**Kick-off: GPS bait boat**

A chain of angling shops wants a radio-controlled bait boat to sell under its own label. Carp anglers will use it to carry bait and a hook rig to a saved spot, release them and bring the boat home. Plan for 200 a year.

What it has to do:

- Carry 2.5 kg of bait, held above still water, and drop it all within 2 s of the command. An 80 mm wide scoop must go into the hopper from above.
- Run for 2.5 hours on a charge at 11.1 V and 64 W, also on mornings near freezing.
- Make 1 m/s fully loaded, and hold its radio link at 400 m. If the link drops, it comes home by itself.
- Turn on the spot between reed beds. Weed and the trailing line must stay out of the propulsion.
- Float fully loaded in 150 mm of water.

What it has to fit:

- A car boot: at most 660 x 410 x 300 mm, ready to carry.
- At most 7 kg with batteries and without bait. One person carries it with a full hopper in one hand.
- The shops' stock battery: lithium-ion, 11.1 V, 17 Ah, 94 x 70 x 58 mm, 0.88 kg, XT30 plug. Use as many as you need. Anglers change them on the bank without tools.
- The shops' 12.6 V, 4 A charger with its 5.5 x 2.5 mm barrel plug.

It lives in fresh water, rain, mud and sun, from 0 to 35 °C. The shops do the repairs, so a fouled or worn drive must come apart with ordinary hand tools.

We have the usual small-series shop: machining, sheet metal, welding, printing, plastics forming and bonding. Our suppliers mould, cast, coat, cut rubber, wind springs and assemble circuit boards.

---

**Keeping the bait above the water**

The hopper decides the hull. A single hull at the size limit floats 9.5 kg on about 0.66 x 0.41 x 0.8 = 0.22 m², so it draws some 44 mm. A door in its bottom would lie that far under water and would need a seal that survives grit. Doors on the sides could stay dry, but if one stuck, the boat would heel. I choose two slim hulls with a tunnel between them and one central hopper that drops through the tunnel roof.

Each hull is about 107 mm wide at the waterline, and together they give some 0.09 m². I estimate a draught of 90 mm empty. The bait adds 2.5 litres / 0.09 m² = 28 mm, so about 118 mm loaded. The roof is 113 mm above the keel, which is too low for the door. It therefore steps up to 136 mm in a bay over the door, and the door's top lies at 134.5 mm. I expect the loaded water to stand at about 121 mm there.

The mouth is 102 x 302 mm. From the door to the top of the lid is 68 mm, which gives 2.1 litres before the lip at the bottom takes its share. Dense, wet bait reaches 2.5 kg when heaped; light bait fills the hopper first.

**Letting 2.5 kg go at once**

A servo on the hinge would have to hold 25 N at 47 mm, or 1.2 N m, for the whole trip. A standard servo stalls at 0.5 N m. So gravity opens the door and a spring-loaded pin holds it. The pin sits 69 mm from the hinge and carries 25 x 47 / 69 = 17 N, or about 19 N with the door's own weight.

Drawing the pin takes 10.6 N against the spring. Friction at the catch and in the guide adds about 6 N when greased, and the O-ring a little more: roughly 18 N in all. The servo gives 0.5 N m / 8 mm = 62 N at stall. Its horn turns 72 degrees, which moves the rod 2 x 8 x sin 36° = 9.4 mm. The pin's full diameter passes the catch by 3 mm and the drawn pin clears it by 3.4 mm. The rod works in a slot in the pin, so the angler can push the door shut against the spring alone.

The door is 2 mm aluminium, flanged on three sides, with a 12 mm square tube welded under it, because only its forward end is latched. Open, it hangs against the tunnel wall and stays about 27 mm above the keel.

**Steering without a rudder**

One propeller with a rudder can't turn a boat on the spot, and it would sit where the line trails. I use two propellers 222 mm apart, one in each hull, turning at different speeds or in opposite directions. The line leaves between them, past a small fender at the stern.

For 1 m/s I allow 5 N of drag, or 5 W. Each 30 W, 540-size motor gives 0.035 N m at 5,500 rpm, which is 20 W at the shaft. The pair can therefore be only 13% efficient overall and still do it. The 33 mm propeller's 32 mm pitch advances 2.9 m/s at that speed, which leaves plenty for slip.

The shaft is 3.96 mm stainless steel in bronze bushes 233.5 mm apart. Its first whirling speed is about 8,400 rpm, but the motor runs free at 7,500 on 12 V and at some 7,900 on a full pack. The margin of about 6% is thin and has to be tested; if the shaft whirls, it needs a middle bush. A 3 mm shaft would whirl at 6,400. The peak torque of 0.12 N m puts about 20 MPa into the 3.15 mm coupling end.

The shaft rises 3 degrees forward. If it lay level at 19 mm, the 35.8 mm motor would reach down to 1.1 mm, into the floor. A double universal joint takes up misalignment. The shaft tube is packed with grease and closed by a lip seal inside the hull.

Each propeller turns in a 35 mm bore. Ahead of that, a stainless grille with 8 x 6 mm slots lies in a groove under the hull. Turning on the spot needs reverse, and a propeller that runs backwards would draw weed in through an open duct. So a printed grid, with openings of 8 x 6 mm like the grille's, closes the duct's after end. It also keeps fingers off the blades, which start about 15 mm inside. It leaves some 65% of the bore open, which costs some thrust. Duct, grid and grille slide off astern together after two screws and bare the propeller. Nothing hangs below the keel.

**Power**

At 64 W, one pack holds 189 Wh and lasts 2.9 hours when new. With a fifth lost to age and a fifth to cold, that is 1.9 hours, so I need two. They give 377 Wh, and 3.8 hours after the same losses. One stands in each hull over the shaft coupler, where I expect the boat to float level. Each has its own fuse and an ideal diode, so neither can feed the other.

**Shells and seams**

The hull, deck, lid and hopper well are vacuum-formed ABS. At 200 a year, injection tools for pieces up to 600 mm long are out of proportion. Forming asks for draft everywhere, and the wall thickness strays. So the seams don't rely on fit: the deck beds on the well in 1.5 mm of polyurethane sealant, and the hull laps 12 mm into the deck's skirt, 8 mm of it filled with sealant.

The deck has open hatches, and the lid covers them all. Two hollow sponge cords seal it, and four hand knobs hold it. Small brackets and saddles with awkward shapes are printed in ASA; most round pieces are turned.

**Carrying it**

Full, the boat weighs 6.1 + 2.5 = 8.6 kg, or about 85 N on the handle. That would pull on the lid at the hopper's ends, far from the knobs. A 3 mm aluminium beam under each pivot spreads the pull outward. The empty boat's centre of mass lies about 195 mm ahead of the after pivot, and the bait's 151 mm. The full boat therefore balances at (6.1 x 195 + 2.5 x 151) / 8.6 = 182 mm, and that is where the grip has its middle. Halfway along the bar it would sit 31 mm too far aft, and the boat would hang bow down. Empty, the boat balances 13 mm further forward, still within the 97 mm grip.

Held at the middle of the grip, the full boat puts 85 x 182 / 302 = 51 N on the forward pivot, and the 11 mm deep section beside the beam's eye sees about 45 MPa.

The handle folds 79 degrees to either side, which leaves 89 mm of the mouth clear. A curved washer at each pivot holds it where it is put.

**Wiring and assembly**

Power leads to the port side run in clips along the hopper well, and nothing on the lid is wired. Soldered straight through, a motor's leads would tie it to its speed controller. So they part at an XT30 plug and socket on the tunnel's wall, rated 15 A against the motor's 11 A at stall. The compass sits in the bow, some 110 mm from the port motor, which may disturb it. If the heading strays at full throttle, the compass has to move. The aerial stands upright to just under the lid.

The stern gear is bonded up on the bench with the guard as its jig, then slid into its groove. The grid is bonded into the duct once shaft and propeller are in. Beds, motors and the latch with the autopilot follow from above; then the well, the door, the harness and the deck. Power board, packs and lid come last. For service, the motor comes out once its plug is pulled, the lip seal changes from ahead, and the shaft draws out astern.

**Check against the brief**

- Size: met, 596 x 372 x 265 mm with the handle up.
- Mass: met by estimate, 6.1 kg.
- Payload: the latch holds 2.5 kg: 19 N bends its pin to about 10 MPa at the O-ring's groove, against a yield of over 200. Floating it, keeping it above the water and releasing it within 2 s are to be tested. Missed for light bait, which fills the hopper first: does the buyer need 2.5 kg of that too? The hopper would then have to grow, and perhaps the boat with it.
- Scoop: met, 89 mm clear.
- Water depth: about 122 mm at the stern, estimated, of the 150 allowed; to be tested.
- Running time: missed by estimate. Aged, cold packs last 3.8 hours against the 2.5 asked, but at 64 W the motors overheat first.
- Speed, radio range, homing, turning on the spot and keeping out weed and line: to be tested. A propeller that runs backwards draws through openings no larger than the grille's 8 x 6 mm.
- One-hand carrying: the lid beams are strong enough, as 45 MPa x 2 for a snatch x 1.5 for the notch at the eye = 135 MPa, against a yield of about 190; the lid's sheet between them and the knobs is to be tested. Balance met by estimate: the full boat hangs level from the grip's middle.
- Packs without tools: met, with hand knobs, straps and plugs.
- Stock battery: met, the rails and XT30 sockets fit two of them.
- Charger: met for plug and current, 4 A into a 7 A socket. Each pack's charging diode takes some of the 12.6 V, so how full the packs get has to be measured.
- Rain and mud: to be tested.
- Sun and 35 °C: missed. Bare ABS turns brittle in sun, so the outer shells need sheet with an ASA skin, and the motors need heat sinks.
- Drive repair: met for propeller, shaft and motor, with hex keys and a spanner. For the lip seal the motor is unplugged and set aside. A spare motor comes with protector and plug on its leads. The bushes are held by retaining compound; whether a worn one can be pulled by hand is to be tested.
- Volume: the processes suit 200 a year.

Weak spots, which stay open:

- From about 1.8 kg of bait the tunnel's after lip touches the water, and at full load it dips about 9 mm. The water then just reaches the lowest hinge screws, whose inserts are blind. If the wet roof keeps the boat below 1 m/s, it has to be raised.
- The grid across each duct's after end costs some thrust, so the speed has to be tested with it on.
- The motors have no cooling of their own. Each makes 30 - 20 = 10 W of heat on about 0.01 m² of can and bracket; at 10 W/m²K that is 100 K above the air. A thermal switch on each opens at 90 °C, so even a cold day can stop the drive. They need a heat sink to the water, and then a hot day at full load has to be tried.

The model that follows doesn't have a larger hopper for light bait; the hopper's size waits for the buyer's answer. Nor does it have the heat sinks or the ASA skin yet.

design.py (build123d, millimetres) builds the pieces and their assembly, and ends with product, the parts list, where each made piece names the folder of its shop programs. Its other words: bodies: what moves as one, the first standing still; joins: how the copies of a body hold; joints: a tree, each at 0 in the pose drawn; after: joints that move first; holds_by: the pair that keeps a setting, or hand, or load; flexible: thin and springy; stops: copies that meet at the end of a range; loops: pins that close a linkage; followers: pushed along until they touch; springs: their two ends; cables: drawn only; order: each copy with the way it comes from, and how far; show: about six seconds of the product at work; along: threaded on before the wire is fixed; in_place: wound, tied or threaded where it sits; carries: the load of its use; yearly: how many are made in a year; spec: the ratings, loads, sizes and flows of such a product; drives: what moves each axis; tools: tool points with their payload. Part 1 of 3:

FILE: design.py
"""GPS bait boat: a catamaran with two ducted propellers and one central hopper. x to starboard, y toward the bow, z up."""
import math
from functools import cache

from build123d import *

# Shells. A plan lists the starboard corners from stern to bow: x, y, radius (negative if hollow).
WALL, WELL_WALL = 2.5, 2  # mean walls after forming
DECK_Z, RIM_Z, RIM_LEAN, RIM_EDGE = 180, 165, 0.23, 3.5
RIM_PLAN = [(0, -76, 190), (178, 9, 6), (182, 110, 1200), (187, 387, 130), (0, 604, 120)]
BOND, SEAM, BEDDING = 0.1, 0.2, 1.5  # glue lines on cut faces and on formed ones, and a bed of sealant where a forming's thickness counts
DECK_UNDER, ROOF_Z = DECK_Z - WALL, 113
HULL_TOP = DECK_UNDER - SEAM
FLOOR_Z = ROOF_Z + WALL  # top of the tunnel roof

# Hull. A side is x, y at the height of the tunnel roof, its heading, and how far it leans out for each mm of height.
QUARTER, TOPSIDE, ENTRY = (110, -1, 25.5, 0.2), (165.5, 61, 89, 0.1), (113, 444, 131, 0.18)
TUNNEL, RUN = (58, 250, 270, 0.04), (65, 27, 316, 0.23)
TRANSOM, BOW = (0, -3.5, 0, 0.68), (0, 490, 180, 0.65)
QUARTER_R, SHOULDER_R = (29, 20), (125, 139)  # at the roof and at the deck
SPONSON_RADII = [(16, 16), QUARTER_R, SHOULDER_R, (11, 11), (24, 24)]
BRIDGE_RADII = [(16, 170), QUARTER_R, SHOULDER_R, (11, 105)]
KEEL = [(-20, 23, 4), (172, 30, -22), (205, 0, 26), (350, 0, 600), (560, 18, 4), (560, 200, 4), (-20, 200, 4)]  # y, z, radius
BILGE_R, TUNNEL_R = 9, 4
BAY_Z, BAY_L, BAY_LEAN, BAY_R = 136, 338, 0.35, 6
BAY_TOP, WELL_TOP = BAY_Z + WALL + BOND, DECK_UNDER - BEDDING  # the well stands on the bay's roof, and the deck is bedded on its flange
UPSTAND_Z, UPSTAND_LEAN, UPSTAND_EASE, WELL_PLAY = 147, 0.04, 2.5, 0.3  # the foot of an upstand of that roof centres the well
SKIRT_LAP = 8  # sealant between the hull and the deck's skirt
GROOVE_R, GROOVE_END, GROOVE_EDGE, GROOVE_FLARE = 22.8, 186, 4.5, 10  # half tunnel over each shaft
EYE_PLAN = [(0, -15, 38), (36, 0, 1.5), (0, 15, 38)]  # recess round each stern lamp
EYE_ALONG, EYE_Z, EYE_SLANT, EYE_TILT, EYE_DEPTH, EYE_LEAN = 28, 137, 32, 6, 1.8, 1.4
BROW_X, BROW_Z, BROW_R, BROW_EDGE = 57.4, 147, 18, 8  # the tunnel's walls run on up into an arch in the bow, over the three lamps
POD, POD_APEX, POD_DEADRISE, POD_RUN, POD_EDGE = (0, 489, 180, 0.05), 113, 13, 35, 4  # their upright wall; its lower edge is a V, which runs out aft into the roof

# Lid
LID_Z, LID_TOP, LID_LEAN, LID_EDGE = 181.4, 203, 0.5, 5
LID_PLAN = [(0, -52, 70), (58, -23, 40), (79, 11, -10), (171, 17, 5), (174, 110, 1200), (179, 384, 120), (0, 590, 112)]
CROWN_ACROSS, CROWN_ALONG = 2200, 9000
MOUTH_W, MOUTH_L, MOUTH_Y, MOUTH_R, MOUTH_LEAN, MOUTH_EDGE = 102, 302, 204, 4, 0.09, 3.5  # width at the deck
END_LEAN, PIVOT_PAD, PAD_RISE = 0.02, 15.4, 0.35  # the mouth's ends have draft, and an upright pad at each pivot, where the sheet stays thicker
MOUTH_AFT, MOUTH_FWD = MOUTH_Y - MOUTH_L / 2, MOUTH_Y + MOUTH_L / 2
HUMP_TOP, HUMP_R, HUMP_FLANK, HUMP_SLOPE, HUMP_BLEND = 214, 11, 58, 13, 5
KNOBS = [(s * x, y) for x, y in ((111, 58), (114, 353)) for s in (1, -1)]
KNOB_SEAT_Z, KNOB_SEAT_D, KNOB_HOLE = 198.8, 18, 6.5
KNOB_D, KNOB_H, KNOB_BAND, KNOB_FLUTES, KNOB_COLLAR, KNOB_DISH, KNOB_STUD = 21, 7.5, 4.7, 20, (12, 1.5), (18, 0.6), 10
LID_BEAM_L, LID_BEAM_T, LID_BEAM_Z, LID_BEAM_EYE = 212, 3, 188, 14  # under the lid a beam leads the pull of each pivot out to the knobs

# Deck under the lid
COAMING_Z, COAMING_INSET, COAMING_EDGE, COAMING_CORNER, SINK = 187, 7.5, 3.5, 5, 5.8
SIDE_HATCH = (112, 210, 80, 256, 8)  # x, y, width, length, radius
AFT_HATCH, BOW_HATCH = [(44, -14, 10), (66, 20, 10), (66, 37, 4)], [(125, 371, 8), (125, 410, 20), (0, 553, 85)]
# Each gasket is a hollow sponge cord, squeezed 2 mm sideways between two leaning walls, so that it stays shut where the lid bows up by 3 mm.
GASKET_D, GASKET_WALL, LID_GASKET_AT, HOPPER_GASKET_AT = 7, 1.2, (6.5, 183.5), (5.1, 184)  # from the lid's edge or mouth, and height
WELL_LEAN, WELL_FLANGE, WELL_EDGE = 0.05, 11, 3
POST_D, POST_STEM, POST_STEM_L, POST_SPIGOT, POST_HOLE, POST_RELIEF = 14, 8, 11, 8.3, 8.4, (6.4, 2)  # the spigot centres the post in the deck
POST_PLATE = (90, 22, 2)  # bonded under each post, from the hopper's funnel to the coaming's edge
POST_H, POST_GLAND = KNOB_SEAT_Z - WALL - COAMING_Z, (10.8, 1.15)  # recess that grips an O-ring, which seals the lid's hole
POST_BORE_L = POST_H  # the thread ends above the neck
BUTTON_AT, SOCKET_AT, TETHER_AT = (-85, -10), (106, 0.5), (83, -6)
PANEL_HOLE, SOCKET_HOLE, TETHER_HOLE = 12.2, 10.2, 4.2  # for M12 x 1 and M10 x 1 barrels, and M4
TETHER_HEAD = (12, 1.4)
TAB_W, TAB_H, TAB_L, TAB_Y = 22, 6, 25, -1  # fender for the trailing line

# Handle
PIVOT_Z, UPRIGHT_RISE, UPRIGHT_W, UPRIGHT_T, HANDLE_FOLD = 202.5, 50.5, 16, 3, 79
BAR_D, BAR_WALL = 16, 1.5
PLUG_D, PLUG_L, PLUG_RECESS, STUD_L = BAR_D - 2 * (BAR_WALL + BOND), 20, (7, 2.2), 16  # the plug's recess takes the flange of the welded stud
SLEEVE_D, SLEEVE_FLANGE_D, SLEEVE_FLANGE_T, PIVOT_WASHER_T = 7.9, 12, 1, 1
WAVE_T, WAVE_GAP = 0.5, 0.9  # curved spring washer DIN 137 A, 1.7 high when free; the bush sets its gap, of which coat and sheet take 0.2 at most
SLEEVE_L, PIVOT_HOLE, UPRIGHT_HOLE = WAVE_GAP + UPRIGHT_T, 5.2, 8
PIVOT_RING_T = 1  # between lid and beam a steel ring takes the nut's clamp, and an O-ring within it seals the hole
SLEEVE_AT = PAD_RISE + PIVOT_WASHER_T
BAR_L = MOUTH_L - 2 * (SLEEVE_AT + SLEEVE_L)
GRIP_D, GRIP_L, GRIP_Y, GRIP_COLLAR, GRIP_ROWS, GRIP_GROOVE, GRIP_BORE = 23.5, 97, 186, 9, 6, 1.9, 15.5  # the full boat balances at the grip's middle

# Drives. Places are measured along the shaft from the mouth of the shroud.
SHAFT_X, SHAFT_Z, SHAFT_RAKE = 111, 19, 3
SHROUD_D, SHROUD_L, SHROUD_BORE, SHROUD_MOUTH, SHROUD_TAPER, SPIGOT_L = 38, 29, 35, 36, 12, 7
GRILLE_T, GRILLE_L, GRILLE_WRAP = 0.5, 154, 270
GRILLE_SLOT, GRILLE_FIRST, GRILLE_PITCH, GRILLE_ROWS, GRILLE_STEP, GRILLE_ACROSS = (8, 6), 11, 10, 13, 25, 3  # slots on each side of a plain keel strip
SPIGOT_D = SHROUD_D - 2 * GRILLE_T - 0.1
GRID_BORE, GRID_BAR, GRID_RIM, GRID_DEEP = 33, 1.2, 4, 3  # in the shroud's mouth, with openings the size of the grille's slots
SADDLE_IN, SADDLE_OUT, SADDLE_WRAP = SHROUD_D / 2 + 0.05, GROOVE_R - BEDDING, 150
SADDLE_AT, SADDLE_END, SADDLE_NOSE, SADDLE_EDGE = 12, 52, 21.5, 1.6
BEDDING_AT, BEDDING_WRAP, DOME_BEDDING, DOME_STOP_D = 31, 110, (24, 7), 12  # both saddles lie in sealant, which takes a hull wall of up to 3.5
STRUT_AT, STRUT_L, STRUT_T, STRUT_EYE, STRUT_FOOT = 38, 14, 3, 12, (8, 9)
GRILLE_END, NOSE_SPIGOT = SHROUD_L + GRILLE_L, 12  # the grille's saddle shuts its front and fills the end of the groove
GUARD_SCREWS = (STRUT_AT + STRUT_L / 2, GRILLE_END - NOSE_SPIGOT / 2)  # grille and shroud slide off astern after two screws
PROP_D, PROP_PITCH, PROP_AT, HUB_D, HUB_L, HUB_THREAD = 33, 32, 26, 8, 17, 13.5
BLADE = [(2.5, 8, 1.8), (6, 12, 1.5), (10, 17, 1.2), (13, 18, 1), (15, 15, 0.9), (17, 7, 0.8)]  # radius, chord, thickness
SHAFT_D, SHAFT_AT, SHAFT_L, SHAFT_THREAD = 3.96, 14, 278, 16  # M4 for the propeller, which a nut jams for both ways of turning
STUB_D, STUB_L, STUB_TAPER, SHAFT_FLAT, FLAT_L = 3.15, 10, 2, 0.4, 5  # the flat lies on a thinner end, which passes the seal's lip without touching
NUT_H, THRUST_WASHER_T, SEAL_GAP, END_PLAY = 3.2, 0.8, 1.7, 0.1
TUBE_D, TUBE_WALL, TUBE_L, TUBE_SEAT, SEAT_L = 8, 1, 225, 6.5, 10  # the tube is packed with waterproof grease from a syringe, with the shaft drawn and both ends open
BUSH_D, BUSH_L, BUSH_BORE, BUSH_FLANGE_D, BUSH_FLANGE_T = 6.46, 9, 4, 10, 1  # a slip fit, held by retaining compound
LEAD_IN = 0.2
SEAL_AT = PROP_AT + NUT_H + THRUST_WASHER_T
TUBE_AT = SEAL_AT + SEAL_GAP + THRUST_WASHER_T + END_PLAY + BUSH_FLANGE_T
HOUSING_D, HOUSING_L, HOUSING_SOCKET, LIP_SEAT_L = 16, 32, 8, 7.5  # on the tube's inner end: forward bush and lip seal
LIP_SEAL, COUPLER_WASHER = (4, 11, 6), (14, 3.3, 1)  # the seal is changed from ahead, with the motor off
HOUSING_AT = TUBE_AT + TUBE_L - HOUSING_SOCKET
COUPLER_D, COUPLER_L, COUPLER_HUB, COUPLER_CROSS, GRUB_AT, GRUB_L = 11, 44, 11, 14.5, 4.5, 4  # double universal joint, which takes 1 mm of offset
COUPLER_AT, GRUBS = HOUSING_AT + HOUSING_L + COUPLER_WASHER[2] + END_PLAY, (GRUB_AT, COUPLER_L - GRUB_AT)
FLAT_AT, MOTOR_AT = COUPLER_AT + GRUB_AT - SHAFT_AT, 333  # the motor lies in the open, ahead of its pack
MOTOR_D, MOTOR_L, MOTOR_BOSS, MOTOR_BOSS_H, MOTOR_SCREWS = 35.8, 50, 13, 4.5, 25  # 540 can
SPINDLE_D, SPINDLE_L, SPINDLE_FLAT = 3.175, 13, 1.2
PROTECTOR, PROTECTOR_AT, TIE, TIE_HEAD = (8, 4, 20), 31, (2.5, 1), (5, 3.6, 4.7)  # a bimetal switch in the motor's lead, tied on its can
BRACKET_T, BRACKET_W, BRACKET_DROP, BRACKET_FOOT, BRACKET_HOLES, BRACKET_HOLE_AT = 2, 36, 18, 22, 22, 15
BRACKET_TOP, BRACKET_SLACK = 10, 3.8  # wide holes in the foot let the motor be lined up
BRACKET_KNEE, BRACKET_LEG = BRACKET_DROP - 2 * BRACKET_T, BRACKET_FOOT - 2 * BRACKET_T
BED_Y, BED_W, BED_T, BED_RIB, BED_BOSS_D, BED_BOSS_DROP = (243, 334), 54, 3, 6, 16, 27

# Batteries and speed controllers
BATTERY, BATTERY_AT, BATTERY_RISE, BATTERY_PLAY = (70, 94, 58), 286, 26, 0.4  # along and above the shaft, where the boat floats level
RAIL_T, RAIL_FOOT, RAIL_HORN, RAIL_BRIDGE, RAIL_SLOT, RAIL_VENT = 4, 82, (8, 20), 6, 5, 24  # a rail on each flank of the drive bed
RAIL_OFF = BED_W / 2 + BOND + RAIL_T / 2
STRAP_W, STRAP_T = 20, 1.5
ESC, ESC_Y, ESC_Z = (46, 28, 13), 150, 78
LEDGE, LEDGE_PAD, LEDGE_Y, LEDGE_Z, LEDGE_POCKET = (35, 50, 6), (3, 14), 203, 117, 4  # under the port hatch, for that pack's socket and fuse
PACK_SOCKET, PACK_SOCKET_AT, PACK_PINS = (10.2, 5.2, 10), (26, -14), 5  # Amass XT30
MOTOR_PLUG_Y, MOTOR_SOCKET_L, MOTOR_TONGUE = 212, 8, (0.7, 6.5)  # another XT30 in each motor's leads, on the tunnel's wall ahead of the speed controller
FUSE_HOLDER, FUSE_HOLDER_AT, FUSE_LEADS = (11, 18, 26), (23.5, 12), 10  # for a mini blade

# Hopper door
HINGE_X, HINGE_Z, DOOR_GAP = -47, 126.5, 1.5  # the gap lets the door be pushed past its latched place
DOOR_SWING = 95.3  # the open door's long flange lies against the tunnel's wall
DOOR_T, DOOR_R, DOOR_L, DOOR_FLANGE, DOOR_SPAN = 2, 2, 298, 9.2, (-3, 95)  # the flat between its bends, which laps the well all round
DOOR_TOP = BAY_Z - DOOR_GAP - HINGE_Z
DOOR_EAR = [(DOOR_SPAN[1], 0), (DOOR_SPAN[1], DOOR_FLANGE), (-5.5, DOOR_FLANGE), (-5.5, 0)]
BEAM_W, BEAM_WALL, BEAM_R, BEAM_L, BEAM_X = 12, 1.5, 0.5, 278, 10  # a square tube keeps the door's unlatched end within 0.5 mm under a full hopper
HINGE_D, HINGE_HOLE, HINGE_GROOVE, HINGE_GROOVE_W, HINGE_END = 4, 4.2, 3.2, 0.65, 2.5  # grooves for DIN 6799 clips
BLOCK_W, BLOCK_H, BLOCK_SPAN, BLOCK_SCREWS = 10, 13, (-6, 28), (9, 21)
PAD_W, PAD_T, PAD_BOSS_D, PAD_BOSS_L = 12, 6, 8, 3.6  # the blocks seat on bosses that pass the roof, whatever its thickness
BLOCK_TOP = BAY_TOP - PAD_BOSS_L - HINGE_Z
BLOCK_OFF = DOOR_L / 2 + DOOR_R + DOOR_T + 0.5 + BLOCK_W / 2
HINGE_CLIP = BLOCK_OFF + BLOCK_W / 2 + 0.4
HINGE_HALF = HINGE_CLIP + HINGE_GROOVE_W + HINGE_END
HINGE_SCREWS = [(HINGE_X + x, MOUTH_Y + s * BLOCK_OFF) for s in (-1, 1) for x in BLOCK_SCREWS]
CATCH_T, CATCH_R, CATCH_W, CATCH_FOOT, CATCH_HOLES, CATCH_SLOT, CATCH_Y = 2, 2, 18, 26, (8, 19), (3.4, 6.4), 341  # its slots set it 1.5 each way along the pin
CATCH_EYE, CATCH_NECK, CATCH_LIP, CATCH_LEAD = (12, 9), 10, 17, 25

# Latch. Places on the pin are measured from its nose.
LATCH_X, LATCH_Z, LATCH_Y, LATCH_TRAVEL = 22, 162, 339, 9.4  # the pin passes the catch by 3, and drawn it clears it by 3.4
PIN_D, PIN_L, PIN_NOSE, PIN_TAIL_D, PIN_SLOT, PIN_SLOT_W = 5.95, 89.5, 1, 5, (77, 86.1), 2.4
CATCH_EYE_AT = LATCH_Z + (PIN_D - CATCH_EYE[1]) / 2 - HINGE_Z - DOOR_TOP - CATCH_T - CATCH_R  # the eye's flat top hangs on the pin
CATCH_SLANT = math.degrees(math.atan2(LATCH_Z - HINGE_Z, LATCH_X - HINGE_X))  # the way that the eye swings
PIN_SEAL_AT, PIN_SEAL_W, PIN_SEAL_D, PIN_CLIP_D, CLIP_T = 13.5, 1.4, 4.3, 5, 0.7
PIN_WAIST = (20.5, 8, 5.2)  # place, length and diameter; it is packed with waterproof grease, which the O-ring keeps in the guide
GUIDE_AT, GUIDE_L, GUIDE_D, GUIDE_BORE, REAR_POST_AT, REAR_POST_T = 9.5, 34, 10, 6, 67.5, 6
GUIDE_HEAD_D, GUIDE_HEAD_L, GUIDE_SEAL_L = 12, 15, 5  # its head seats on the frame, and is sealed into a wide hole of the well
GUIDE_HOLE = GUIDE_HEAD_D + 2 * BEDDING
PIN_CLIP_AT, PIN_SHOULDER = GUIDE_AT + GUIDE_L, REAR_POST_AT - LATCH_TRAVEL
SPRING_D, SPRING_WIRE, SPRING_COILS, SPRING_FREE, SPRING_WASHER_T = 8, 0.7, 9, 30, 1.6  # 5 N at rest, 10.6 N drawn
SPRING_AT = PIN_CLIP_AT + CLIP_T + SPRING_WASHER_T
SPRING_L = REAR_POST_AT - SPRING_AT
ROD_D, ROD_L, ROD_R, ROD_Z, ROD_LEGS, KEEPER_D, KEEPER_H = 2, 20, 3, 169.2, (12.9, 11.8), 4.5, 2.5  # spring-hard wire
HORN_R, HORN_T, HORN_PITCH, SERVO_SWING = 8, 2, 3.5, 72  # 62 N at stall; a full hopper needs 18 N, and 35 N if the pin has run dry
SERVO_L, SERVO_W, SERVO_UP, SERVO_DOWN, SERVO_AXIS, SERVO_EARS, SERVO_EAR_T = 40.4, 20, 10, 26.7, 10.1, 54.5, 2.5  # standard servo
SERVO_HOLES = [(SERVO_L / 2 - SERVO_AXIS + x, y) for x in (-24.75, 24.75) for y in (-5, 5)]
SPLINE_D, SPLINE_TOP, HORN_TOP = 5.9, 15.4, 16.6
SERVO_GROMMET, SERVO_LEAD_Z, SERVO_PLAY = (3, 7, 4), 5.5, 0.3  # its lead leaves the end of the case
LEAD_WAY, LEAD_LEG = (12, 8.5), 6  # a way right through under the pillar at that end, so that the servo slides in from astern with its lead
ROD_Y = LATCH_Y + PIN_SLOT[1] + (PIN_SLOT_W - ROD_D) / 2
FRAME, FRAME_WINDOWS, BASE_T, BOSS_D = (4, 424.5, 130, 75, 4), [(-34, 423, 28, 44, 4), (49, 413, 26, 38, 4)], 3, 9  # x, y, width, length, radius
SERVO_AT = Vector(LATCH_X, ROD_Y + ROD_L, FLOOR_Z + BASE_T + 0.6 + SERVO_DOWN) + Vector(HORN_R, 0).rotate(Axis.Z, SERVO_SWING / 2)
PILLAR_W, GUIDE_POST_T, GUIDE_POST_FOOT = 16, 18, (8, 15)
DOWELS, DOWEL_D, DOWEL_L, DOWEL_HOLE = [(LATCH_X, 391), (-21, 454)], 3, 10, 3.1  # the jig that places the hinge also drills the roof for the frame's dowels, whose holes its glue seals
INSERT_D, INSERT_L = 4, 6  # M3 heat-set insert

# Boards and units. Sockets are placed from the middle of their board.
BOARD_T, BOARD_R, SPACER_H = 1.6, 3, 5
POWER_SIZE, POWER_AT, POWER_HOLES = (70, 112), Vector(112, 143, 110), (60, 84)  # wholly under the starboard hatch
POWER_SOCKETS = {"starboard battery": (20, 48.5), "port battery": (-20, 48.5), "starboard drive": (-20, -40.5), "port drive": (20, -40.5), "charge": (0, 49.5),
                 "button": (-24, -50.5), "starboard lamps": (10, -50.5), "port lamps": (-10, -50.5), "bow lamps": (-31, -24), "link": (-31, -6)}
SHELF_Z, SHELF_T, SHELF_BAR, SHELF_PAD = 98, 6, 12, (5, 14)  # the board's base, wedged and bonded across the sponson
TRAY_Z, TRAY_T = 134, 3
TRAY_PLAN = [(-8, 381, 5), (-8, 460, 5), (-45, 460, -3), (-45, 475, 5), (-80, 475, 10), (-122, 425, 10), (-122, 381, 5)]
PILOT_SIZE, PILOT_AT, PILOT_HOLES = (56, 72), Vector(-38, 423, TRAY_Z + TRAY_T + SPACER_H), (34, 62)
PILOT_SOCKETS = {"link": (0, -31), "port drive": (-23, -19), "starboard drive": (23, -19), "gps": (-23, 6), "servo": (23, 18), "receiver": (0, 31)}
GPS, GPS_AT, RECEIVER, RECEIVER_AT = (36, 36, 12), (-101, 400), (18, 40, 8), (-77, 441)
AERIAL_D, AERIAL_H, AERIAL_FOOT, AERIAL_AT = 5, 56, (9, 8), (-54, 468)  # upright, to just under the lid
CLIP_YS, CLIP_Z, CLIP_BASE, CLIP_WINDOW, CLIP_WALL, CLIP_TAPE, RUN_X = (72, 200, 310), 154, 22, (16, 6), 1.4, 0.8, 57  # cable clips on the sides of the well
LAMP_CLIP_ALONG, LAMP_RUN_Z = 129, 162  # and one on each topside

# Lamps: barrel, bezel, bezel height, lens, barrel length
SMALL_LAMP, SIDE_LAMP, HEADLAMP = (12, 16, 5, 9, 16), (12, 17, 4.5, 9, 16), (20, 28, 3, 22, 18)
HOOD_WALL, HOOD_H, HOOD_SLANT = 1.2, 5.2, 18  # round each side lamp, longest at the top
PANEL_SEAL_T, PANEL_SEAL_GAP, LENS_SINK = 1.5, 1.15, 1.2  # rubber washer under each bezel, free and squeezed
SIDE_LAMPS, SIDE_LAMP_Z, HEADLAMP_Z, BOW_LAMP_X, BOW_LAMP_RISE = (0, 257), 152, 131, 33, 4

UP, DOWN = (Align.CENTER, Align.CENTER, Align.MIN), (Align.CENTER, Align.CENTER, Align.MAX)


# ---- Outlines and places

def bisector(corners, k):
    """From corner k inward: the step that moves both its sides by 1."""
    here = Vector(corners[k][:2])
    u, v = ((Vector(corners[j % len(corners)][:2]) - here).normalized() for j in (k - 1, k + 1))
    return (u + v).normalized() / math.sin(math.radians(u.get_angle(v)) / 2) * math.copysign(1, corners[k][2])


def outline(corners, z=0.0):
    """A face with straight sides and round or sharp corners, which run counter-clockwise."""
    arcs = []
    for k, (x, y, r) in enumerate(corners):
        here = Vector(x, y, z)
        centre = here + bisector(corners, k) * r
        ways = [(Vector(*corners[j % len(corners)][:2], z) - here).normalized() for j in (k - 1, k + 1)]
        start, end = (here + way * way.dot(centre - here) for way in ways)
        arcs.append((start, centre + (here - centre).normalized() * abs(r), end) if r else (here,))
    return Face(Wire([e for a, b in zip(arcs, arcs[1:] + arcs[:1]) for e in (*([Edge.make_three_point_arc(*a)] if a[1:] else []), Edge.make_line(a[-1], b[0]))]))


def inset(corners, by=0.0, wall=0.0):
    """The corners moved in by a step, which small radii don't follow, and by a wall, which all do."""
    moved = [Vector(c[:2]) + bisector(corners, k) * (by + wall) for k, c in enumerate(corners)]
    return [(p.X, p.Y, r - by * (r > 30) - wall) for p, (_, _, r) in zip(moved, corners)]


def parallel(corners, by, least):
    """The outline that keeps one distance inside another; corners that would come out tighter get the least radius."""
    return [(x, y, r if was < 0 else max(r, least)) for (x, y, r), (_, _, was) in zip(inset(corners, wall=by), corners)]


def both_sides(half):
    return half + [(-x, y, r) for x, y, r in half[::-1] if x]


def oblong(x, y, width, length, r):
    return [(x + u * width / 2, y + v * length / 2, r) for u, v in ((1, -1), (1, 1), (-1, 1), (-1, -1))]


def tapered(corners, z0, z1, lean, wall=0.0, at=None):
    """A body that has these corners at the height at, and leans in as it rises."""
    at = z0 if at is None else at
    return Solid.make_loft([outline(inset(corners, (z - at) * lean, wall * math.hypot(1, lean)), z).outer_wire() for z in (z0, z1)], ruled=True)


def border(faces):
    return [e for f in faces for e in f.edges() if sum(e in g.edges() for g in faces) == 1]


def lying_on(part, body):
    skin = Shell(body.faces())
    return [f for f in part.faces() if all(skin.distance_to(e.position_at(0.5)) < 1e-2 for e in f.edges())]


def waterline(sides, radii, z, wall):
    """The corners in which the hull's sides meet at the height z."""
    lines = []
    for x, y, heading, lean in sides:
        out = Vector(0, -1).rotate(Axis.Z, heading)
        lines.append((out, out.dot(Vector(x, y)) + lean * (z - ROOF_Z) - wall * math.hypot(1, lean)))
    corners = []
    for (m, c), (n, d), (low, high) in zip(lines, lines[1:], radii):
        det = m.X * n.Y - m.Y * n.X
        corners.append(((c * n.Y - d * m.Y) / det, (d * m.X - c * n.X) / det, low + (high - low) * (z - ROOF_Z) / (HULL_TOP - ROOF_Z) - wall))
    return corners


def on_side(side, along, z):
    """A plane on the outside of one of the hull's sides."""
    x, y, heading, lean = side
    way, out = (v.rotate(Axis.Z, heading) for v in (Vector(1, 0), Vector(0, -1)))
    return Plane(Vector(x, y, z) + way * along + out * lean * (z - ROOF_Z), x_dir=way, z_dir=out + Vector(0, 0, -lean))


def pair(plane):
    """A starboard plane and its match to port."""
    flip = lambda v: Vector(-v.X, v.Y, v.Z)
    return [plane, Plane(flip(plane.origin), x_dir=-flip(plane.x_dir), z_dir=flip(plane.z_dir))]


SHAFT_WAY = Vector(0, 1, 0).rotate(Axis.X, SHAFT_RAKE)
SHAFTS = pair(Plane((SHAFT_X, 0, SHAFT_Z), x_dir=(-1, 0, 0), z_dir=SHAFT_WAY))
EYE = Plane(on_side(QUARTER, EYE_ALONG, EYE_Z).location * Rot(0, 0, EYE_SLANT) * Pos(0, 0, -EYE_DEPTH) * Rot(-EYE_TILT, 0, 0))
STERN_LAMP_SEATS = pair(EYE)
SIDE_LAMP_SEATS = [p for along in SIDE_LAMPS for p in pair(on_side(TOPSIDE, along, SIDE_LAMP_Z))]
HEADLAMP_SEAT = on_side(POD, 0, HEADLAMP_Z)
BOW_LAMP_SEATS = pair(Plane(HEADLAMP_SEAT.location * Pos(-BOW_LAMP_X, BOW_LAMP_RISE)))
PIVOTS = [Plane((0, MOUTH_AFT, PIVOT_Z), x_dir=(-1, 0, 0), z_dir=(0, 1, 0)), Plane((0, MOUTH_FWD, PIVOT_Z), x_dir=(1, 0, 0), z_dir=(0, -1, 0))]
LATCH = Plane((LATCH_X, LATCH_Y, LATCH_Z), x_dir=(-1, 0, 0), z_dir=(0, 1, 0))
ESC_SEATS = pair(on_side(TUNNEL, TUNNEL[1] - ESC_Y, ESC_Z).offset(-WALL).reverse())
MOTOR_PLUG_SEATS = [Plane(seat.offset(PACK_SOCKET[1] / 2).origin + Vector(0, MOTOR_PLUG_Y - ESC_Y, 0), x_dir=-seat.y_dir, z_dir=(0, 1, 0)) for seat in ESC_SEATS]
LEDGE_WALL = pair(on_side(TUNNEL, TUNNEL[1] - LEDGE_Y, LEDGE_Z).offset(-WALL).reverse())[1]
LEDGE_SEAT = Plane(LEDGE_WALL.origin, x_dir=LEDGE_WALL.z_dir, z_dir=-LEDGE_WALL.y_dir)
MOUTH = oblong(0, MOUTH_Y, MOUTH_W, MOUTH_L, MOUTH_R)
ROOF_OPENING = inset(MOUTH, (WELL_TOP - BAY_TOP) * WELL_LEAN + WELL_PLAY + UPSTAND_EASE + WALL * (math.sqrt(2) - 1))  # at the top of the upstand
HATCHES = [oblong(*SIDE_HATCH), oblong(-SIDE_HATCH[0], *SIDE_HATCH[1:]), both_sides(AFT_HATCH), both_sides(BOW_HATCH)]
DECK_HOLES = [*((at, POST_HOLE) for at in KNOBS), (BUTTON_AT, PANEL_HOLE), (SOCKET_AT, SOCKET_HOLE), (TETHER_AT, TETHER_HOLE)]
HULL_HOLES = [*((seat, PANEL_HOLE) for seat in STERN_LAMP_SEATS + SIDE_LAMP_SEATS + BOW_LAMP_SEATS), (HEADLAMP_SEAT, HEADLAMP[0] + 0.3),
              *((shaft.offset(GROOVE_END + GROOVE_R).reverse(), TUBE_D + 0.2) for shaft in SHAFTS),
              *((Plane((x, y, BAY_Z), z_dir=(0, 0, -1)), PAD_BOSS_D + 2 * BOND) for x, y in HINGE_SCREWS),
              *((Plane((x, y, ROOF_Z), z_dir=(0, 0, -1)), DOWEL_HOLE) for x, y in DOWELS)]


def grid(centre, pitch):
    return [(centre.X + x, centre.Y + y) for x, y, _ in oblong(0, 0, *pitch, 0)]


# ---- Hull

def groove(wall):
    r, flare = GROOVE_R + wall, math.radians(GROOVE_FLARE)
    spring = Vector(r * math.cos(flare), r * math.sin(flare))
    foot = spring + Vector(0, -50).rotate(Axis.Z, GROOVE_FLARE)
    with BuildPart() as cutter:
        with BuildSketch(Plane.XY.offset(GROOVE_END)) as arch:
            with BuildLine():
                ThreePointArc((-spring.X, spring.Y), (0, r), spring)
                Polyline(spring, foot, (-foot.X, foot.Y), (-spring.X, spring.Y))
            make_face()
        extrude(amount=GROOVE_END + 30, dir=(0, 0, -1))
        revolve(split(arch.sketch, Plane.ZY, mode=Mode.PRIVATE), Axis((0, 0, GROOVE_END), (0, 1, 0)), 180)
    return cutter.part


def flanks(wall, low, high):
    """The starboard sponson's sides between two heights."""
    return Solid.make_loft([outline(waterline([RUN, QUARTER, TOPSIDE, ENTRY, TUNNEL, RUN], SPONSON_RADII, z, wall), z).outer_wire() for z in (low, high)], ruled=True)


@cache
def sponson(wall):
    with BuildPart() as body:
        add(flanks(wall, -5, ROOF_Z + wall))
        extrude(Plane.YZ * outline(inset(KEEL, wall=wall)), 250, mode=Mode.INTERSECT)
        fillet(border([f for f in body.faces() if f.normal_at().Z < -0.5]), BILGE_R - wall)
        add(cutter := SHAFTS[0] * groove(wall), mode=Mode.SUBTRACT)
        fillet(border(lying_on(body.part, cutter)), GROOVE_EDGE - wall)
    return body.part


def recess(seat, plan, lean, wall):
    floor = inset(both_sides(plan), wall=-wall * math.hypot(1, lean))
    return seat * Solid.make_loft([outline(inset(floor, wall=-z * lean), z).outer_wire() for z in (-wall, 5)], ruled=True)


def brow(wall):
    """The arch in the bow, less the pod that hangs in it and carries the lamps."""
    face, rise = on_side(POD, 0, ROOF_Z).offset(-wall), 80 * math.tan(math.radians(POD_DEADRISE))
    section = outline(inset(both_sides([(0, 0, 10), (80, rise, 10), (80, 3 * rise, 10)]), wall=wall))
    with BuildPart() as pod:
        extrude(Pos(0, POD[1], POD_APEX) * Rot(90 + POD_RUN, 0, 0) * section, 80, both=True)
        split(bisect_by=face, keep=Keep.BOTTOM)
        fillet(pod.faces().filter_by(face)[0].edges(), POD_EDGE - wall)
    half = [(BROW_X - TUNNEL[3] * (z - ROOF_Z), z, r) for z, r in ((ROOF_Z - 20, 4), (BROW_Z, BROW_R))]
    with BuildPart() as room:
        extrude(Plane.XZ.offset(35 - POD[1]) * outline(inset(both_sides(half), wall=-wall)), -100)
        add(pod.part, mode=Mode.SUBTRACT)
    return room.part


def tunnel(wall):
    """The room under the roof, with the door's bay and the blends into the sponsons."""
    top, foot = BAY_L / 2, BAY_L / 2 + (BAY_Z - ROOF_Z) * BAY_LEAN
    side = [(-60, 80, 4), (560, 80, 4), (560, ROOF_Z, 4), (MOUTH_Y + foot, ROOF_Z, -BAY_R), (MOUTH_Y + top, BAY_Z, BAY_R),
            (MOUTH_Y - top, BAY_Z, BAY_R), (MOUTH_Y - foot, ROOF_Z, -BAY_R), (-60, ROOF_Z, 4)]
    with BuildPart() as room:
        extrude(Plane.YZ * outline(inset(side, wall=-wall)), 125)
        add(cutter := flanks(wall, 70, BAY_Z + 15), mode=Mode.SUBTRACT)
        fillet([e for e in border(lying_on(room.part, cutter)) if e.bounding_box().min.Z > ROOF_Z - 1], TUNNEL_R + wall)
        mirror(about=Plane.YZ)
    return room.part


def upstand(wall, foot, top):
    return tapered(ROOF_OPENING, foot, top, UPSTAND_LEAN, -wall, UPSTAND_Z)


@cache
def hull_body(wall):
    """The hull as a solid, with the upstand still capped; with a wall, the room inside it."""
    roof, top = (both_sides(waterline([TRANSOM, QUARTER, TOPSIDE, ENTRY, BOW], BRIDGE_RADII, z, wall)) for z in (ROOF_Z + wall, HULL_TOP))
    eye = recess(EYE, EYE_PLAN, EYE_LEAN, wall)
    with BuildPart() as body:
        loft([outline(roof, ROOF_Z + wall), outline(top, HULL_TOP)], ruled=True)
        add(tapered(roof, ROOF_Z - 10, ROOF_Z + wall, -TRANSOM[3], at=ROOF_Z + wall))
        add(cutter := brow(wall), mode=Mode.SUBTRACT)
        fillet([e for e in border(lying_on(body.part, cutter)) if e.center().Y > POD[1] - 8 and e.center().Z > ROOF_Z - 9], BROW_EDGE - wall)
        add(tunnel(wall), mode=Mode.SUBTRACT)
        add([sponson(wall), sponson(wall).mirror(Plane.YZ)])
        add([eye, eye.mirror(Plane.YZ), upstand(wall, BAY_Z - 1, UPSTAND_Z + 2 + wall)], mode=Mode.SUBTRACT)
        ease = [outline(inset(ROOF_OPENING, wall=z - UPSTAND_EASE - wall * math.sqrt(2)), BAY_Z + z) for z in (wall / math.sqrt(2) - 1.2, UPSTAND_EASE + wall)]
        loft(ease, ruled=True, mode=Mode.SUBTRACT)  # where the sheet turns up into the upstand
    return body.part


def make_hull():
    with BuildPart() as hull:
        add(hull_body(0))
        add(hull_body(WALL), mode=Mode.SUBTRACT)
        add(upstand(2 * WALL, UPSTAND_Z, UPSTAND_Z + 10), mode=Mode.SUBTRACT)
        add([seat * Cylinder(d / 2, 4 * WALL, mode=Mode.PRIVATE) for seat, d in HULL_HOLES], mode=Mode.SUBTRACT)
    return hull.part


def make_tunnel_tab():
    with BuildPart() as tab:
        Box(TAB_W, TAB_L, TAB_H, align=(Align.CENTER, Align.MIN, Align.MAX))
    return tab.part


# ---- Deck, hopper well and lid

def deck_body(wall, foot=RIM_Z):
    with BuildPart() as coaming:
        add(tapered(parallel(both_sides(LID_PLAN), COAMING_INSET, COAMING_CORNER), DECK_Z - 4, COAMING_Z - wall, LID_LEAN, wall, DECK_Z))
        add(tapered(inset(MOUTH, wall=-SINK), DECK_Z - 5, COAMING_Z + 1, -LID_LEAN, -wall, DECK_Z), mode=Mode.SUBTRACT)
        fillet(coaming.faces().sort_by(Axis.Z)[-1].edges(), COAMING_EDGE - wall)
    with BuildPart() as body:
        add(tapered(both_sides(RIM_PLAN), foot, DECK_Z - wall, RIM_LEAN, wall, RIM_Z))
        fillet(body.faces().sort_by(Axis.Z)[-1].edges(), RIM_EDGE - wall)
        add(coaming.part)
    return body.part


def make_deck():
    with BuildPart() as deck:
        add(deck_body(0))
        add(deck_body(WALL), mode=Mode.SUBTRACT)
        with BuildSketch(Plane.XY.offset(DECK_UNDER - 1)):
            add([outline(opening) for opening in (MOUTH, *HATCHES)])
            for at, d in DECK_HOLES:
                with Locations(at):
                    Circle(d / 2)
        extrude(amount=COAMING_Z - DECK_UNDER + 2, mode=Mode.SUBTRACT)
    return deck.part


def well_body(wall, foot=BAY_TOP, flange=WELL_FLANGE, top=WELL_TOP + 10):
    """The room of the hopper under a plate; with a wall, the outside of the well."""
    with BuildPart() as body:
        add(tapered(MOUTH, foot, top, -WELL_LEAN, -wall, WELL_TOP))
        with Locations((0, MOUTH_Y, WELL_TOP - wall)):
            Box(MOUTH_W + 2 * flange, MOUTH_L + 2 * flange, top - WELL_TOP + wall, align=UP)
        fillet(body.faces().filter_by(Plane.XY).sort_by(Axis.Z)[1].inner_wires()[0].edges(), WELL_EDGE - wall)
    return body.part


def make_hopper_well():
    with BuildPart() as well:
        add(well_body(WELL_WALL))
        add(well_body(0), mode=Mode.SUBTRACT)
        add(LATCH.offset(GUIDE_AT) * Cylinder(GUIDE_HOLE / 2, GUIDE_L, align=UP, mode=Mode.PRIVATE), mode=Mode.SUBTRACT)
    return well.part


def make_well_sealant():
    """Fills the lap of upstand and well, and is struck off to a slope that sheds the bait."""
    with BuildPart() as bead:
        add(tapered(MOUTH, BAY_TOP + 1, UPSTAND_Z + 8, -WELL_LEAN, at=WELL_TOP))
        add([upstand(WALL, BAY_TOP, UPSTAND_Z), tapered(ROOF_OPENING, UPSTAND_Z, UPSTAND_Z + 10, -1)], mode=Mode.SUBTRACT)
    return bead.part


def make_flange_sealant():
    """Beds the deck on the well's flange, and takes up what the heights of hull, well and deck stray."""
    with BuildPart() as bead:
        with BuildSketch(Plane.XY.offset(WELL_TOP - WELL_EDGE)):
            add(outline(inset(MOUTH, wall=WELL_EDGE - WELL_FLANGE)))
            add(outline(inset(MOUTH, wall=-0.5)), mode=Mode.SUBTRACT)
        extrude(amount=WELL_EDGE + 2 * BEDDING)
        add(well_body(0), mode=Mode.INTERSECT)
        add(deck_body(WALL), mode=Mode.INTERSECT)
    return bead.part


def make_deck_sealant():
    """Fills the lap of hull and skirt."""
    with BuildPart() as bead:
        add(tapered(both_sides(RIM_PLAN), HULL_TOP - SKIRT_LAP - 1, HULL_TOP - 1, RIM_LEAN, WALL, RIM_Z))
        add(hull_body(0), mode=Mode.SUBTRACT)
    return bead.part


def crown(wall):
    keel = Axis((0, 0, LID_TOP - CROWN_ACROSS), (0, 1, 0))
    with BuildPart() as body:
        with BuildSketch(Plane.YZ):
            with BuildLine():
                arc = CenterArc((MOUTH_Y, LID_TOP - CROWN_ALONG), CROWN_ALONG - wall, 87.5, 5)
                Polyline(arc @ 1, arc @ 1 - (0, 60), arc @ 0 - (0, 60), arc @ 0)
            make_face()
        revolve(axis=keel, revolution_arc=12)
    return body.part.rotate(keel, -6)


def hump(pivot, wall):
    """A ridge that runs down from over a pivot into the lid."""
    flank = math.radians(HUMP_FLANK)
    apex = HUMP_R / math.cos(flank) - HUMP_R
    ridge = [(0, apex, HUMP_R), (-40 / math.tan(flank), apex - 40, 3), (40 / math.tan(flank), apex - 40, 3)]
    seat = pivot.location * Pos(0, HUMP_TOP - PIVOT_Z, 0) * Rot(-HUMP_SLOPE, 0, 0) * Pos(0, 0, 12)
    with BuildPart() as body:
        extrude(seat * outline(inset(ridge, wall=wall)), -80)
        split(bisect_by=Plane.XY.offset(LID_TOP - 12))
    return body.part


def collar(wall, foot):
    sections = [oblong(0, MOUTH_Y, MOUTH_W + 2 * MOUTH_LEAN * (z - DECK_Z), MOUTH_L + 2 * END_LEAN * (z - PIVOT_Z + PIVOT_PAD / 2 + 1), MOUTH_R) for z in (foot, HUMP_TOP + 10)]
    return Solid.make_loft([outline(inset(s, wall=-wall), z).outer_wire() for s, z in zip(sections, (foot, HUMP_TOP + 10))], ruled=True)


def lid_body(wall, foot=LID_Z):
    with BuildPart() as body:
        add(tapered(both_sides(LID_PLAN), foot, LID_TOP + 1, LID_LEAN, wall, LID_Z))
        add(crown(wall), mode=Mode.INTERSECT)
        fillet(body.faces().sort_by(Axis.Z)[-1].edges(), LID_EDGE - wall)
        add([hump(pivot, wall) for pivot in PIVOTS])
        add(cutter := collar(wall, foot - 1), mode=Mode.SUBTRACT)
        top = max(body.faces().filter_by_position(Axis.Z, LID_TOP - 8, HUMP_TOP), key=lambda f: f.area)
        walls = lying_on(body.part, cutter)
        fillet([e for e in top.inner_wires()[0].edges() if not any(e in f.edges() for f in walls)], HUMP_BLEND + wall)
        fillet([e for e in border(lying_on(body.part, cutter)) if e.center().Z > foot + 1], MOUTH_EDGE - wall)
        with Locations(*[(x, y, KNOB_SEAT_Z - wall) for x, y in KNOBS]):  # level seats for the knobs
            Cylinder(KNOB_SEAT_D / 2, 2, align=DOWN)
            Cylinder(KNOB_SEAT_D / 2, 2, align=UP, mode=Mode.SUBTRACT)
        with Locations(*[pivot.offset(-wall if wall else PAD_RISE) for pivot in PIVOTS]):
            Cylinder(PIVOT_PAD / 2, 1, align=DOWN)
    return body.part


def make_lid():
    with BuildPart() as lid:
        add(lid_body(0))
        add(lid_body(WALL), mode=Mode.SUBTRACT)
        with Locations(*[(x, y, KNOB_SEAT_Z) for x, y in KNOBS]):
            Cylinder(KNOB_HOLE / 2, 4 * WALL, mode=Mode.SUBTRACT)
        add([pivot * Cylinder(PIVOT_HOLE / 2, 4 * WALL, mode=Mode.PRIVATE) for pivot in PIVOTS], mode=Mode.SUBTRACT)
    return lid.part


def make_lid_beam():
    """Its back follows the lid's crown, and its eye rises into the hump; drawn about the pivot, with y up."""
    reach = MOUTH_L / 2 + WALL + PIVOT_RING_T + LID_BEAM_T
    sag, foot = CROWN_ALONG - math.sqrt((CROWN_ALONG - WALL) ** 2 - reach ** 2) + BOND, LID_BEAM_Z - PIVOT_Z
    with BuildPart() as beam:
        with BuildSketch() as web:
            with Locations((0, LID_TOP - CROWN_ACROSS - PIVOT_Z)):
                Circle(CROWN_ACROSS - sag)
            with Locations((0, foot)):
                Rectangle(LID_BEAM_L, -foot, align=(Align.CENTER, Align.MIN), mode=Mode.INTERSECT)
            Circle(LID_BEAM_EYE / 2)
            fillet([v for v in web.vertices() if v.Y < -1], 2.5)
            Circle(PIVOT_HOLE / 2, mode=Mode.SUBTRACT)
        extrude(amount=LID_BEAM_T)
    return beam.part


def cord(corners, z):
    path = outline(corners, z).outer_wire()
    side = path.edges().filter_by(GeomType.LINE).sort_by(SortBy.LENGTH)[-1]
    with BuildPart() as ring:
        for d, mode in ((GASKET_D, Mode.ADD), (GASKET_D - 2 * GASKET_WALL, Mode.SUBTRACT)):
            with BuildSketch(Plane(side @ 0.5, z_dir=side % 0.5)):
                Circle(d / 2)
            sweep(path=path, transition=Transition.RIGHT, mode=mode)
    return ring.part


def make_lid_gasket():
    """Bonded round the foot of the coaming, and mitred at the two stern corners; the lid's skirt slides down over it."""
    return cord(parallel(both_sides(LID_PLAN), LID_GASKET_AT[0], 0), LID_GASKET_AT[1])


def make_hopper_gasket():
    """Bonded round the lid's collar, which goes down into the funnel of the deck."""
    return cord(inset(MOUTH, wall=-HOPPER_GASKET_AT[0]), HOPPER_GASKET_AT[1])


def turned(profile):
    """A round piece about z from its (diameter, z) corners."""
    with BuildPart() as piece:
        with BuildSketch(Plane.XZ):
            with BuildLine():
                Polyline([(d / 2, z) for d, z in profile], close=True)
            make_face()
        revolve(axis=Axis.Z)
    return piece.part


def drill_point(d):
    return d / 2 / math.tan(math.radians(59))

def make_knob_post():
    """A spigot in the deck, an M8 stem below it, and blind M5 for the knob."""
    bottom = POST_H - POST_BORE_L - 2.5
    (neck, relief), (gland, deep) = POST_RELIEF, POST_GLAND
    return turned([(0, -POST_STEM_L), (POST_STEM - 2, -POST_STEM_L), (POST_STEM, 1 - POST_STEM_L), (POST_STEM, -WALL - relief), (neck, -WALL - relief), (neck, -WALL),
                   (POST_STEM, -WALL), (POST_SPIGOT, 0.3 - WALL), (POST_SPIGOT, 0), (POST_D, 0), (POST_D, POST_H - 0.4), (POST_D - 0.8, POST_H), (gland, POST_H),
                   (gland, POST_H - deep), (5, POST_H - deep), (5, POST_H - POST_BORE_L), (4.2, POST_H - POST_BORE_L), (4.2, bottom), (0, bottom - drill_point(4.2))])


def make_post_plate():
    with BuildPart() as plate:
        with BuildSketch():
            RectangleRounded(*POST_PLATE[:2], 5)
            Circle(POST_HOLE / 2, mode=Mode.SUBTRACT)
        extrude(amount=POST_PLATE[2])
    return plate.part


def make_knob():
    """A fluted band over a tapered underside, and a dished top with a rim."""
    dish, deep = KNOB_DISH
    with BuildPart() as knob:
        add(turned([(0, -KNOB_STUD), (5, -KNOB_STUD), (5, 0), (KNOB_COLLAR[0], 0), KNOB_COLLAR, (KNOB_D, KNOB_H - KNOB_BAND), (KNOB_D, KNOB_H - 0.5),
                    (KNOB_D - 1, KNOB_H), (dish, KNOB_H), (dish - 2 * deep, KNOB_H - deep), (0, KNOB_H - deep)]))
        with PolarLocations(KNOB_D / 2 + 0.3, KNOB_FLUTES):
            Cylinder(1, KNOB_H, align=UP, mode=Mode.SUBTRACT)
    return knob.part


# ---- Handle

def make_upright():
    with BuildPart() as upright:
        with BuildSketch():
            SlotCenterPoint((0, UPRIGHT_RISE / 2), (0, 0), UPRIGHT_W)
            Circle(UPRIGHT_HOLE / 2, mode=Mode.SUBTRACT)
        extrude(amount=UPRIGHT_T)
    return upright.part


def make_pivot_bush():
    return turned([(PIVOT_HOLE, 0), (SLEEVE_D - 0.6, 0), (SLEEVE_D, 0.3), (SLEEVE_D, SLEEVE_L), (SLEEVE_FLANGE_D, SLEEVE_L),
                   (SLEEVE_FLANGE_D, SLEEVE_L + SLEEVE_FLANGE_T), (PIVOT_HOLE, SLEEVE_L + SLEEVE_FLANGE_T)])


def tube(outside, bore, length):
    with BuildPart() as piece:
        with BuildSketch():
            Circle(outside / 2)
            Circle(bore / 2, mode=Mode.SUBTRACT)
        extrude(amount=length)
    return piece.part


def make_carry_bar():
    return tube(BAR_D, BAR_D - 2 * BAR_WALL, BAR_L)


def make_bar_plug():
    return turned([(5, PLUG_RECESS[1]), PLUG_RECESS, (PLUG_RECESS[0], 0), (PLUG_D, 0), (PLUG_D, PLUG_L - 0.8), (PLUG_D - 1.6, PLUG_L), (5, PLUG_L)])


def make_grip():
    """A rubber sleeve with a diamond tread between two ringed collars."""
    r, root, pitch = GRIP_D / 2, GRIP_D - 2 * GRIP_GROOVE, (GRIP_L - 2 * GRIP_COLLAR) / GRIP_ROWS
    with BuildPart() as pad:
        for x, cut in ((root / 2 * 0.6, 0), (r + 0.2, 1.1)):
            with BuildSketch(Plane.YZ.offset(x)):
                Polygon((x * (0.98 - 0.1 * cut), 0), (0, pitch / 2 - 0.2 - cut), (-x * (0.98 - 0.1 * cut), 0), (0, cut + 0.2 - pitch / 2), align=None)
        loft(ruled=True)
        Cylinder(r - 0.1, 2 * pitch, rotation=(0, 0, 180), mode=Mode.INTERSECT)
    end = [(GRIP_D - 2, 0), (GRIP_D, 1), (GRIP_D, 3.5), (GRIP_D - 1.4, 4), (GRIP_D, 4.5), (GRIP_D, GRIP_COLLAR - 1), (root, GRIP_COLLAR)]
    with BuildPart() as grip:
        add(turned([(0, 0), *end, *[(d, GRIP_L - z) for d, z in end[::-1]], (0, GRIP_L)]))
        add([Pos(0, 0, GRIP_COLLAR + row * pitch / 2) * Rot(0, 0, 90 * k + 45 * (row % 2) + 20) * pad.part for row in range(2 * GRIP_ROWS + 1) for k in range(4)])
        Cylinder(GRIP_BORE / 2, GRIP_L, align=UP, mode=Mode.SUBTRACT)
    return grip.part


# ---- Drives; z along the shaft, y up

def make_shroud():
    return turned([(SHROUD_MOUTH, 0), (SHROUD_D - 0.6, 0), (SHROUD_D, 0.3), (SHROUD_D, SHROUD_L), (SPIGOT_D, SHROUD_L), (SPIGOT_D, SHROUD_L + SPIGOT_L - 0.3),
                   (SPIGOT_D - 0.6, SHROUD_L + SPIGOT_L), (SHROUD_BORE, SHROUD_L + SPIGOT_L), (SHROUD_BORE, SHROUD_TAPER)])


def make_duct_grid():
    """Its tapered rim is bonded into the shroud's mouth once the propeller is in; it comes off with the shroud."""
    (high, wide), mouth = GRILLE_SLOT, SHROUD_MOUTH - 2 * BOND
    with BuildPart() as guard:
        with BuildSketch():
            Circle(GRID_BORE / 2 + 0.5)
            with GridLocations(wide + GRID_BAR, high + GRID_BAR, 5, 4):
                Rectangle(wide, high, mode=Mode.SUBTRACT)
        extrude(amount=GRID_DEEP)
        add(turned([(GRID_BORE, 0), (mouth, 0), (mouth - GRID_RIM * (SHROUD_MOUTH - SHROUD_BORE) / SHROUD_TAPER, GRID_RIM), (GRID_BORE, GRID_RIM)]))
    return guard.part


def arch(inside, outside, wrap, z0, z1, toward=90):
    """Part of a tube about z, centred on the direction toward."""
    with BuildPart() as piece:
        with BuildSketch(Plane.XZ.rotated((0, 0, toward - wrap / 2))):
            Polygon((inside, z0), (outside, z0), (outside, z1), (inside, z1), align=None)
        revolve(axis=Axis.Z, revolution_arc=wrap)
    return piece.part


GUARD_SEATS = [Pos(0, -SHROUD_D / 2, z) * Rot(90, 0, 0) for z in GUARD_SCREWS]
GUARD_INSERT = Pos(0, 0, -GRILLE_T - SEAM)


def make_grille():
    r = SHROUD_D / 2
    slot = arch(r - 2, r + 1, math.degrees(GRILLE_SLOT[1] / (r - GRILLE_T / 2)), -GRILLE_SLOT[0] / 2, GRILLE_SLOT[0] / 2, -90)
    with BuildPart() as grille:
        add(arch(r - GRILLE_T, r, GRILLE_WRAP, 0, GRILLE_L, -90))
        add([Pos(0, 0, GRILLE_FIRST + GRILLE_PITCH * row) * Rot(0, 0, s * GRILLE_STEP * (k + 1)) * slot
             for row in range(GRILLE_ROWS) for k in range(GRILLE_ACROSS) for s in (1, -1)], mode=Mode.SUBTRACT)
        with Locations(*[Pos(0, 0, -SHROUD_L) * seat for seat in GUARD_SEATS]):
            Hole(1.7, 2)
    return grille.part


def make_duct_saddle():
    """Beds the shroud in the groove. Its strut carries the after end of the shaft tube, up to the bush's flange, and its foot takes a screw of the grille."""
    with BuildPart() as saddle:
        add(arch(SADDLE_IN, SADDLE_OUT, SADDLE_WRAP, 0, SADDLE_END))
        with BuildSketch(Plane.XZ):  # its after end is round in plan
            with Locations((0, SADDLE_AT + SADDLE_NOSE)):
                Circle(SADDLE_NOSE)
                Rectangle(2 * SADDLE_NOSE, SADDLE_END, align=(Align.CENTER, Align.MIN))
        extrude(amount=-2 * SADDLE_OUT, mode=Mode.INTERSECT)
        fillet([e for e in saddle.faces().sort_by(SortBy.AREA)[-1].edges() if e.geom_type not in (GeomType.LINE, GeomType.CIRCLE)], SADDLE_EDGE)
        with BuildSketch(Plane.XY.offset(STRUT_AT)):
            Rectangle(STRUT_T, SPIGOT_D / 2, align=(Align.CENTER, Align.MAX))
            with Locations((0, -SHROUD_D / 2)):
                RectangleRounded(*STRUT_FOOT, 1, align=(Align.CENTER, Align.MIN))
            Circle(SPIGOT_D / 2, mode=Mode.INTERSECT)
            Rectangle(STRUT_T, SADDLE_IN + 1, align=(Align.CENTER, Align.MIN))
        extrude(amount=STRUT_L)
        with Locations((0, 0, TUBE_AT)):
            Cylinder(STRUT_EYE / 2, SADDLE_END - TUBE_AT, align=UP)
        add(tube_way(TUBE_AT, SADDLE_END), mode=Mode.SUBTRACT)
        with Locations(GUARD_SEATS[0]):
            Hole(INSERT_D / 2, INSERT_L + 1.5)
    return saddle.part


def make_saddle_bedding():
    return arch(SADDLE_OUT, GROOVE_R, BEDDING_WRAP, BEDDING_AT, SADDLE_END)


def tube_way(z0, z1):
    """A glued seat for the shaft tube, with a lead-in at its after end."""
    bore = TUBE_D + 2 * BOND
    return turned([(0, z0), (bore + 1, z0), (bore, z0 + 0.5), (bore, z1), (0, z1)])


def make_grille_saddle():
    """A spigot that shuts the grille, a key in its opening, and a dome that fills the end of the groove, on which its collar stops."""
    with BuildPart() as saddle:
        with BuildSketch(Plane.XZ):
            with BuildLine():
                Polyline((0, GROOVE_END + SADDLE_OUT), (0, GRILLE_END - NOSE_SPIGOT), (SPIGOT_D / 2 - 1, GRILLE_END - NOSE_SPIGOT), (SPIGOT_D / 2, GRILLE_END - NOSE_SPIGOT + 1),
                         (SPIGOT_D / 2, GRILLE_END), (SADDLE_OUT, GROOVE_END))
                RadiusArc((SADDLE_OUT, GROOVE_END), (0, GROOVE_END + SADDLE_OUT), -SADDLE_OUT)
            make_face()
        revolve(axis=Axis.Z)
        add(arch(SPIGOT_D / 2 - 2, SADDLE_OUT, 358 - GRILLE_WRAP, GRILLE_END - NOSE_SPIGOT, GROOVE_END))
        with Locations((0, 0, GROOVE_END)):
            Cylinder(DOME_STOP_D / 2, math.sqrt(GROOVE_R ** 2 - (DOME_STOP_D / 2) ** 2) - BOND, align=UP)
        add(tube_way(GRILLE_END - NOSE_SPIGOT, GROOVE_END + GROOVE_R), mode=Mode.SUBTRACT)
        with Locations(GUARD_SEATS[1]):
            Hole(INSERT_D / 2, INSERT_L + 1.5)
    return saddle.part


def make_dome_bedding():
    """Runs over the key and the dome, and round the collar, where it seals the tube into the hull."""
    (wide, below), start = DOME_BEDDING, GRILLE_END - NOSE_SPIGOT
    with BuildPart() as bead:
        with Locations((0, -below, start)):
            Box(wide, 2 * GROOVE_R, 2 * GROOVE_R, align=(Align.CENTER, Align.MIN, Align.MIN))
        add(groove(0), mode=Mode.INTERSECT)
        with Locations((0, 0, GROOVE_END)):
            Cylinder(SADDLE_OUT, GROOVE_END - start, rotation=(0, 0, -90), align=DOWN, mode=Mode.SUBTRACT)
            Sphere(SADDLE_OUT, rotation=(0, 0, -90), mode=Mode.SUBTRACT)
            Cylinder(DOME_STOP_D / 2, 2 * GROOVE_R, align=UP, mode=Mode.SUBTRACT)
    return bead.part


def make_left_propeller():
    """Two blades on a domed hub with an M4 insert; the hub's face lies on z = 0."""
    with BuildPart() as blade:
        for r, chord, thick in BLADE:
            with BuildSketch(Plane.YZ.offset(r)):
                with Locations((0, -7)):
                    Ellipse(chord / 2, thick / 2, rotation=-math.degrees(math.atan2(PROP_PITCH, math.tau * r)))
        loft()
        Cylinder(PROP_D / 2, 3 * HUB_L, rotation=(0, 0, 180), mode=Mode.INTERSECT)
    with BuildPart() as screw:
        Cylinder(HUB_D / 2, HUB_L, align=DOWN)
        fillet(screw.edges().group_by(Axis.Z)[0], HUB_D / 2 - 0.3)
        add([blade.part, Rot(0, 0, 180) * blade.part])
        Cylinder(2, HUB_THREAD, align=DOWN, mode=Mode.SUBTRACT)
    return screw.part


def make_right_propeller():
    with BuildPart() as screw:
        mirror(make_left_propeller(), Plane.XZ)
    return screw.part


def make_propeller_shaft():
    stub = SHAFT_L - STUB_L
    with BuildPart() as shaft:
        add(turned([(0, 0), (3, 0), (4, 0.5), (4, SHAFT_THREAD), (SHAFT_D, SHAFT_THREAD), (SHAFT_D, stub - STUB_TAPER), (STUB_D, stub),
                    (STUB_D, SHAFT_L - 0.4), (STUB_D - 0.8, SHAFT_L), (0, SHAFT_L)]))
        with Locations((0, STUB_D / 2, FLAT_AT)):
            Box(STUB_D, 2 * SHAFT_FLAT, FLAT_L, mode=Mode.SUBTRACT)
    return shaft.part


def make_shaft_tube():
    bore = TUBE_D - 2 * TUBE_WALL
    return turned([(bore, SEAT_L), (TUBE_SEAT, SEAT_L), (TUBE_SEAT, LEAD_IN), (TUBE_SEAT + 2 * LEAD_IN, 0), (TUBE_D, 0),
                   (TUBE_D, TUBE_L - 0.5), (TUBE_D - 1, TUBE_L), (bore, TUBE_L)])


def make_shaft_bush():
    return turned([(BUSH_BORE, LEAD_IN - BUSH_FLANGE_T), (BUSH_BORE + 2 * LEAD_IN, -BUSH_FLANGE_T), (BUSH_FLANGE_D, -BUSH_FLANGE_T), (BUSH_FLANGE_D, 0), (BUSH_D, 0),
                   (BUSH_D, BUSH_L - 0.4), (BUSH_D - 0.6, BUSH_L), (BUSH_BORE + 2 * LEAD_IN, BUSH_L), (BUSH_BORE, BUSH_L - LEAD_IN)])
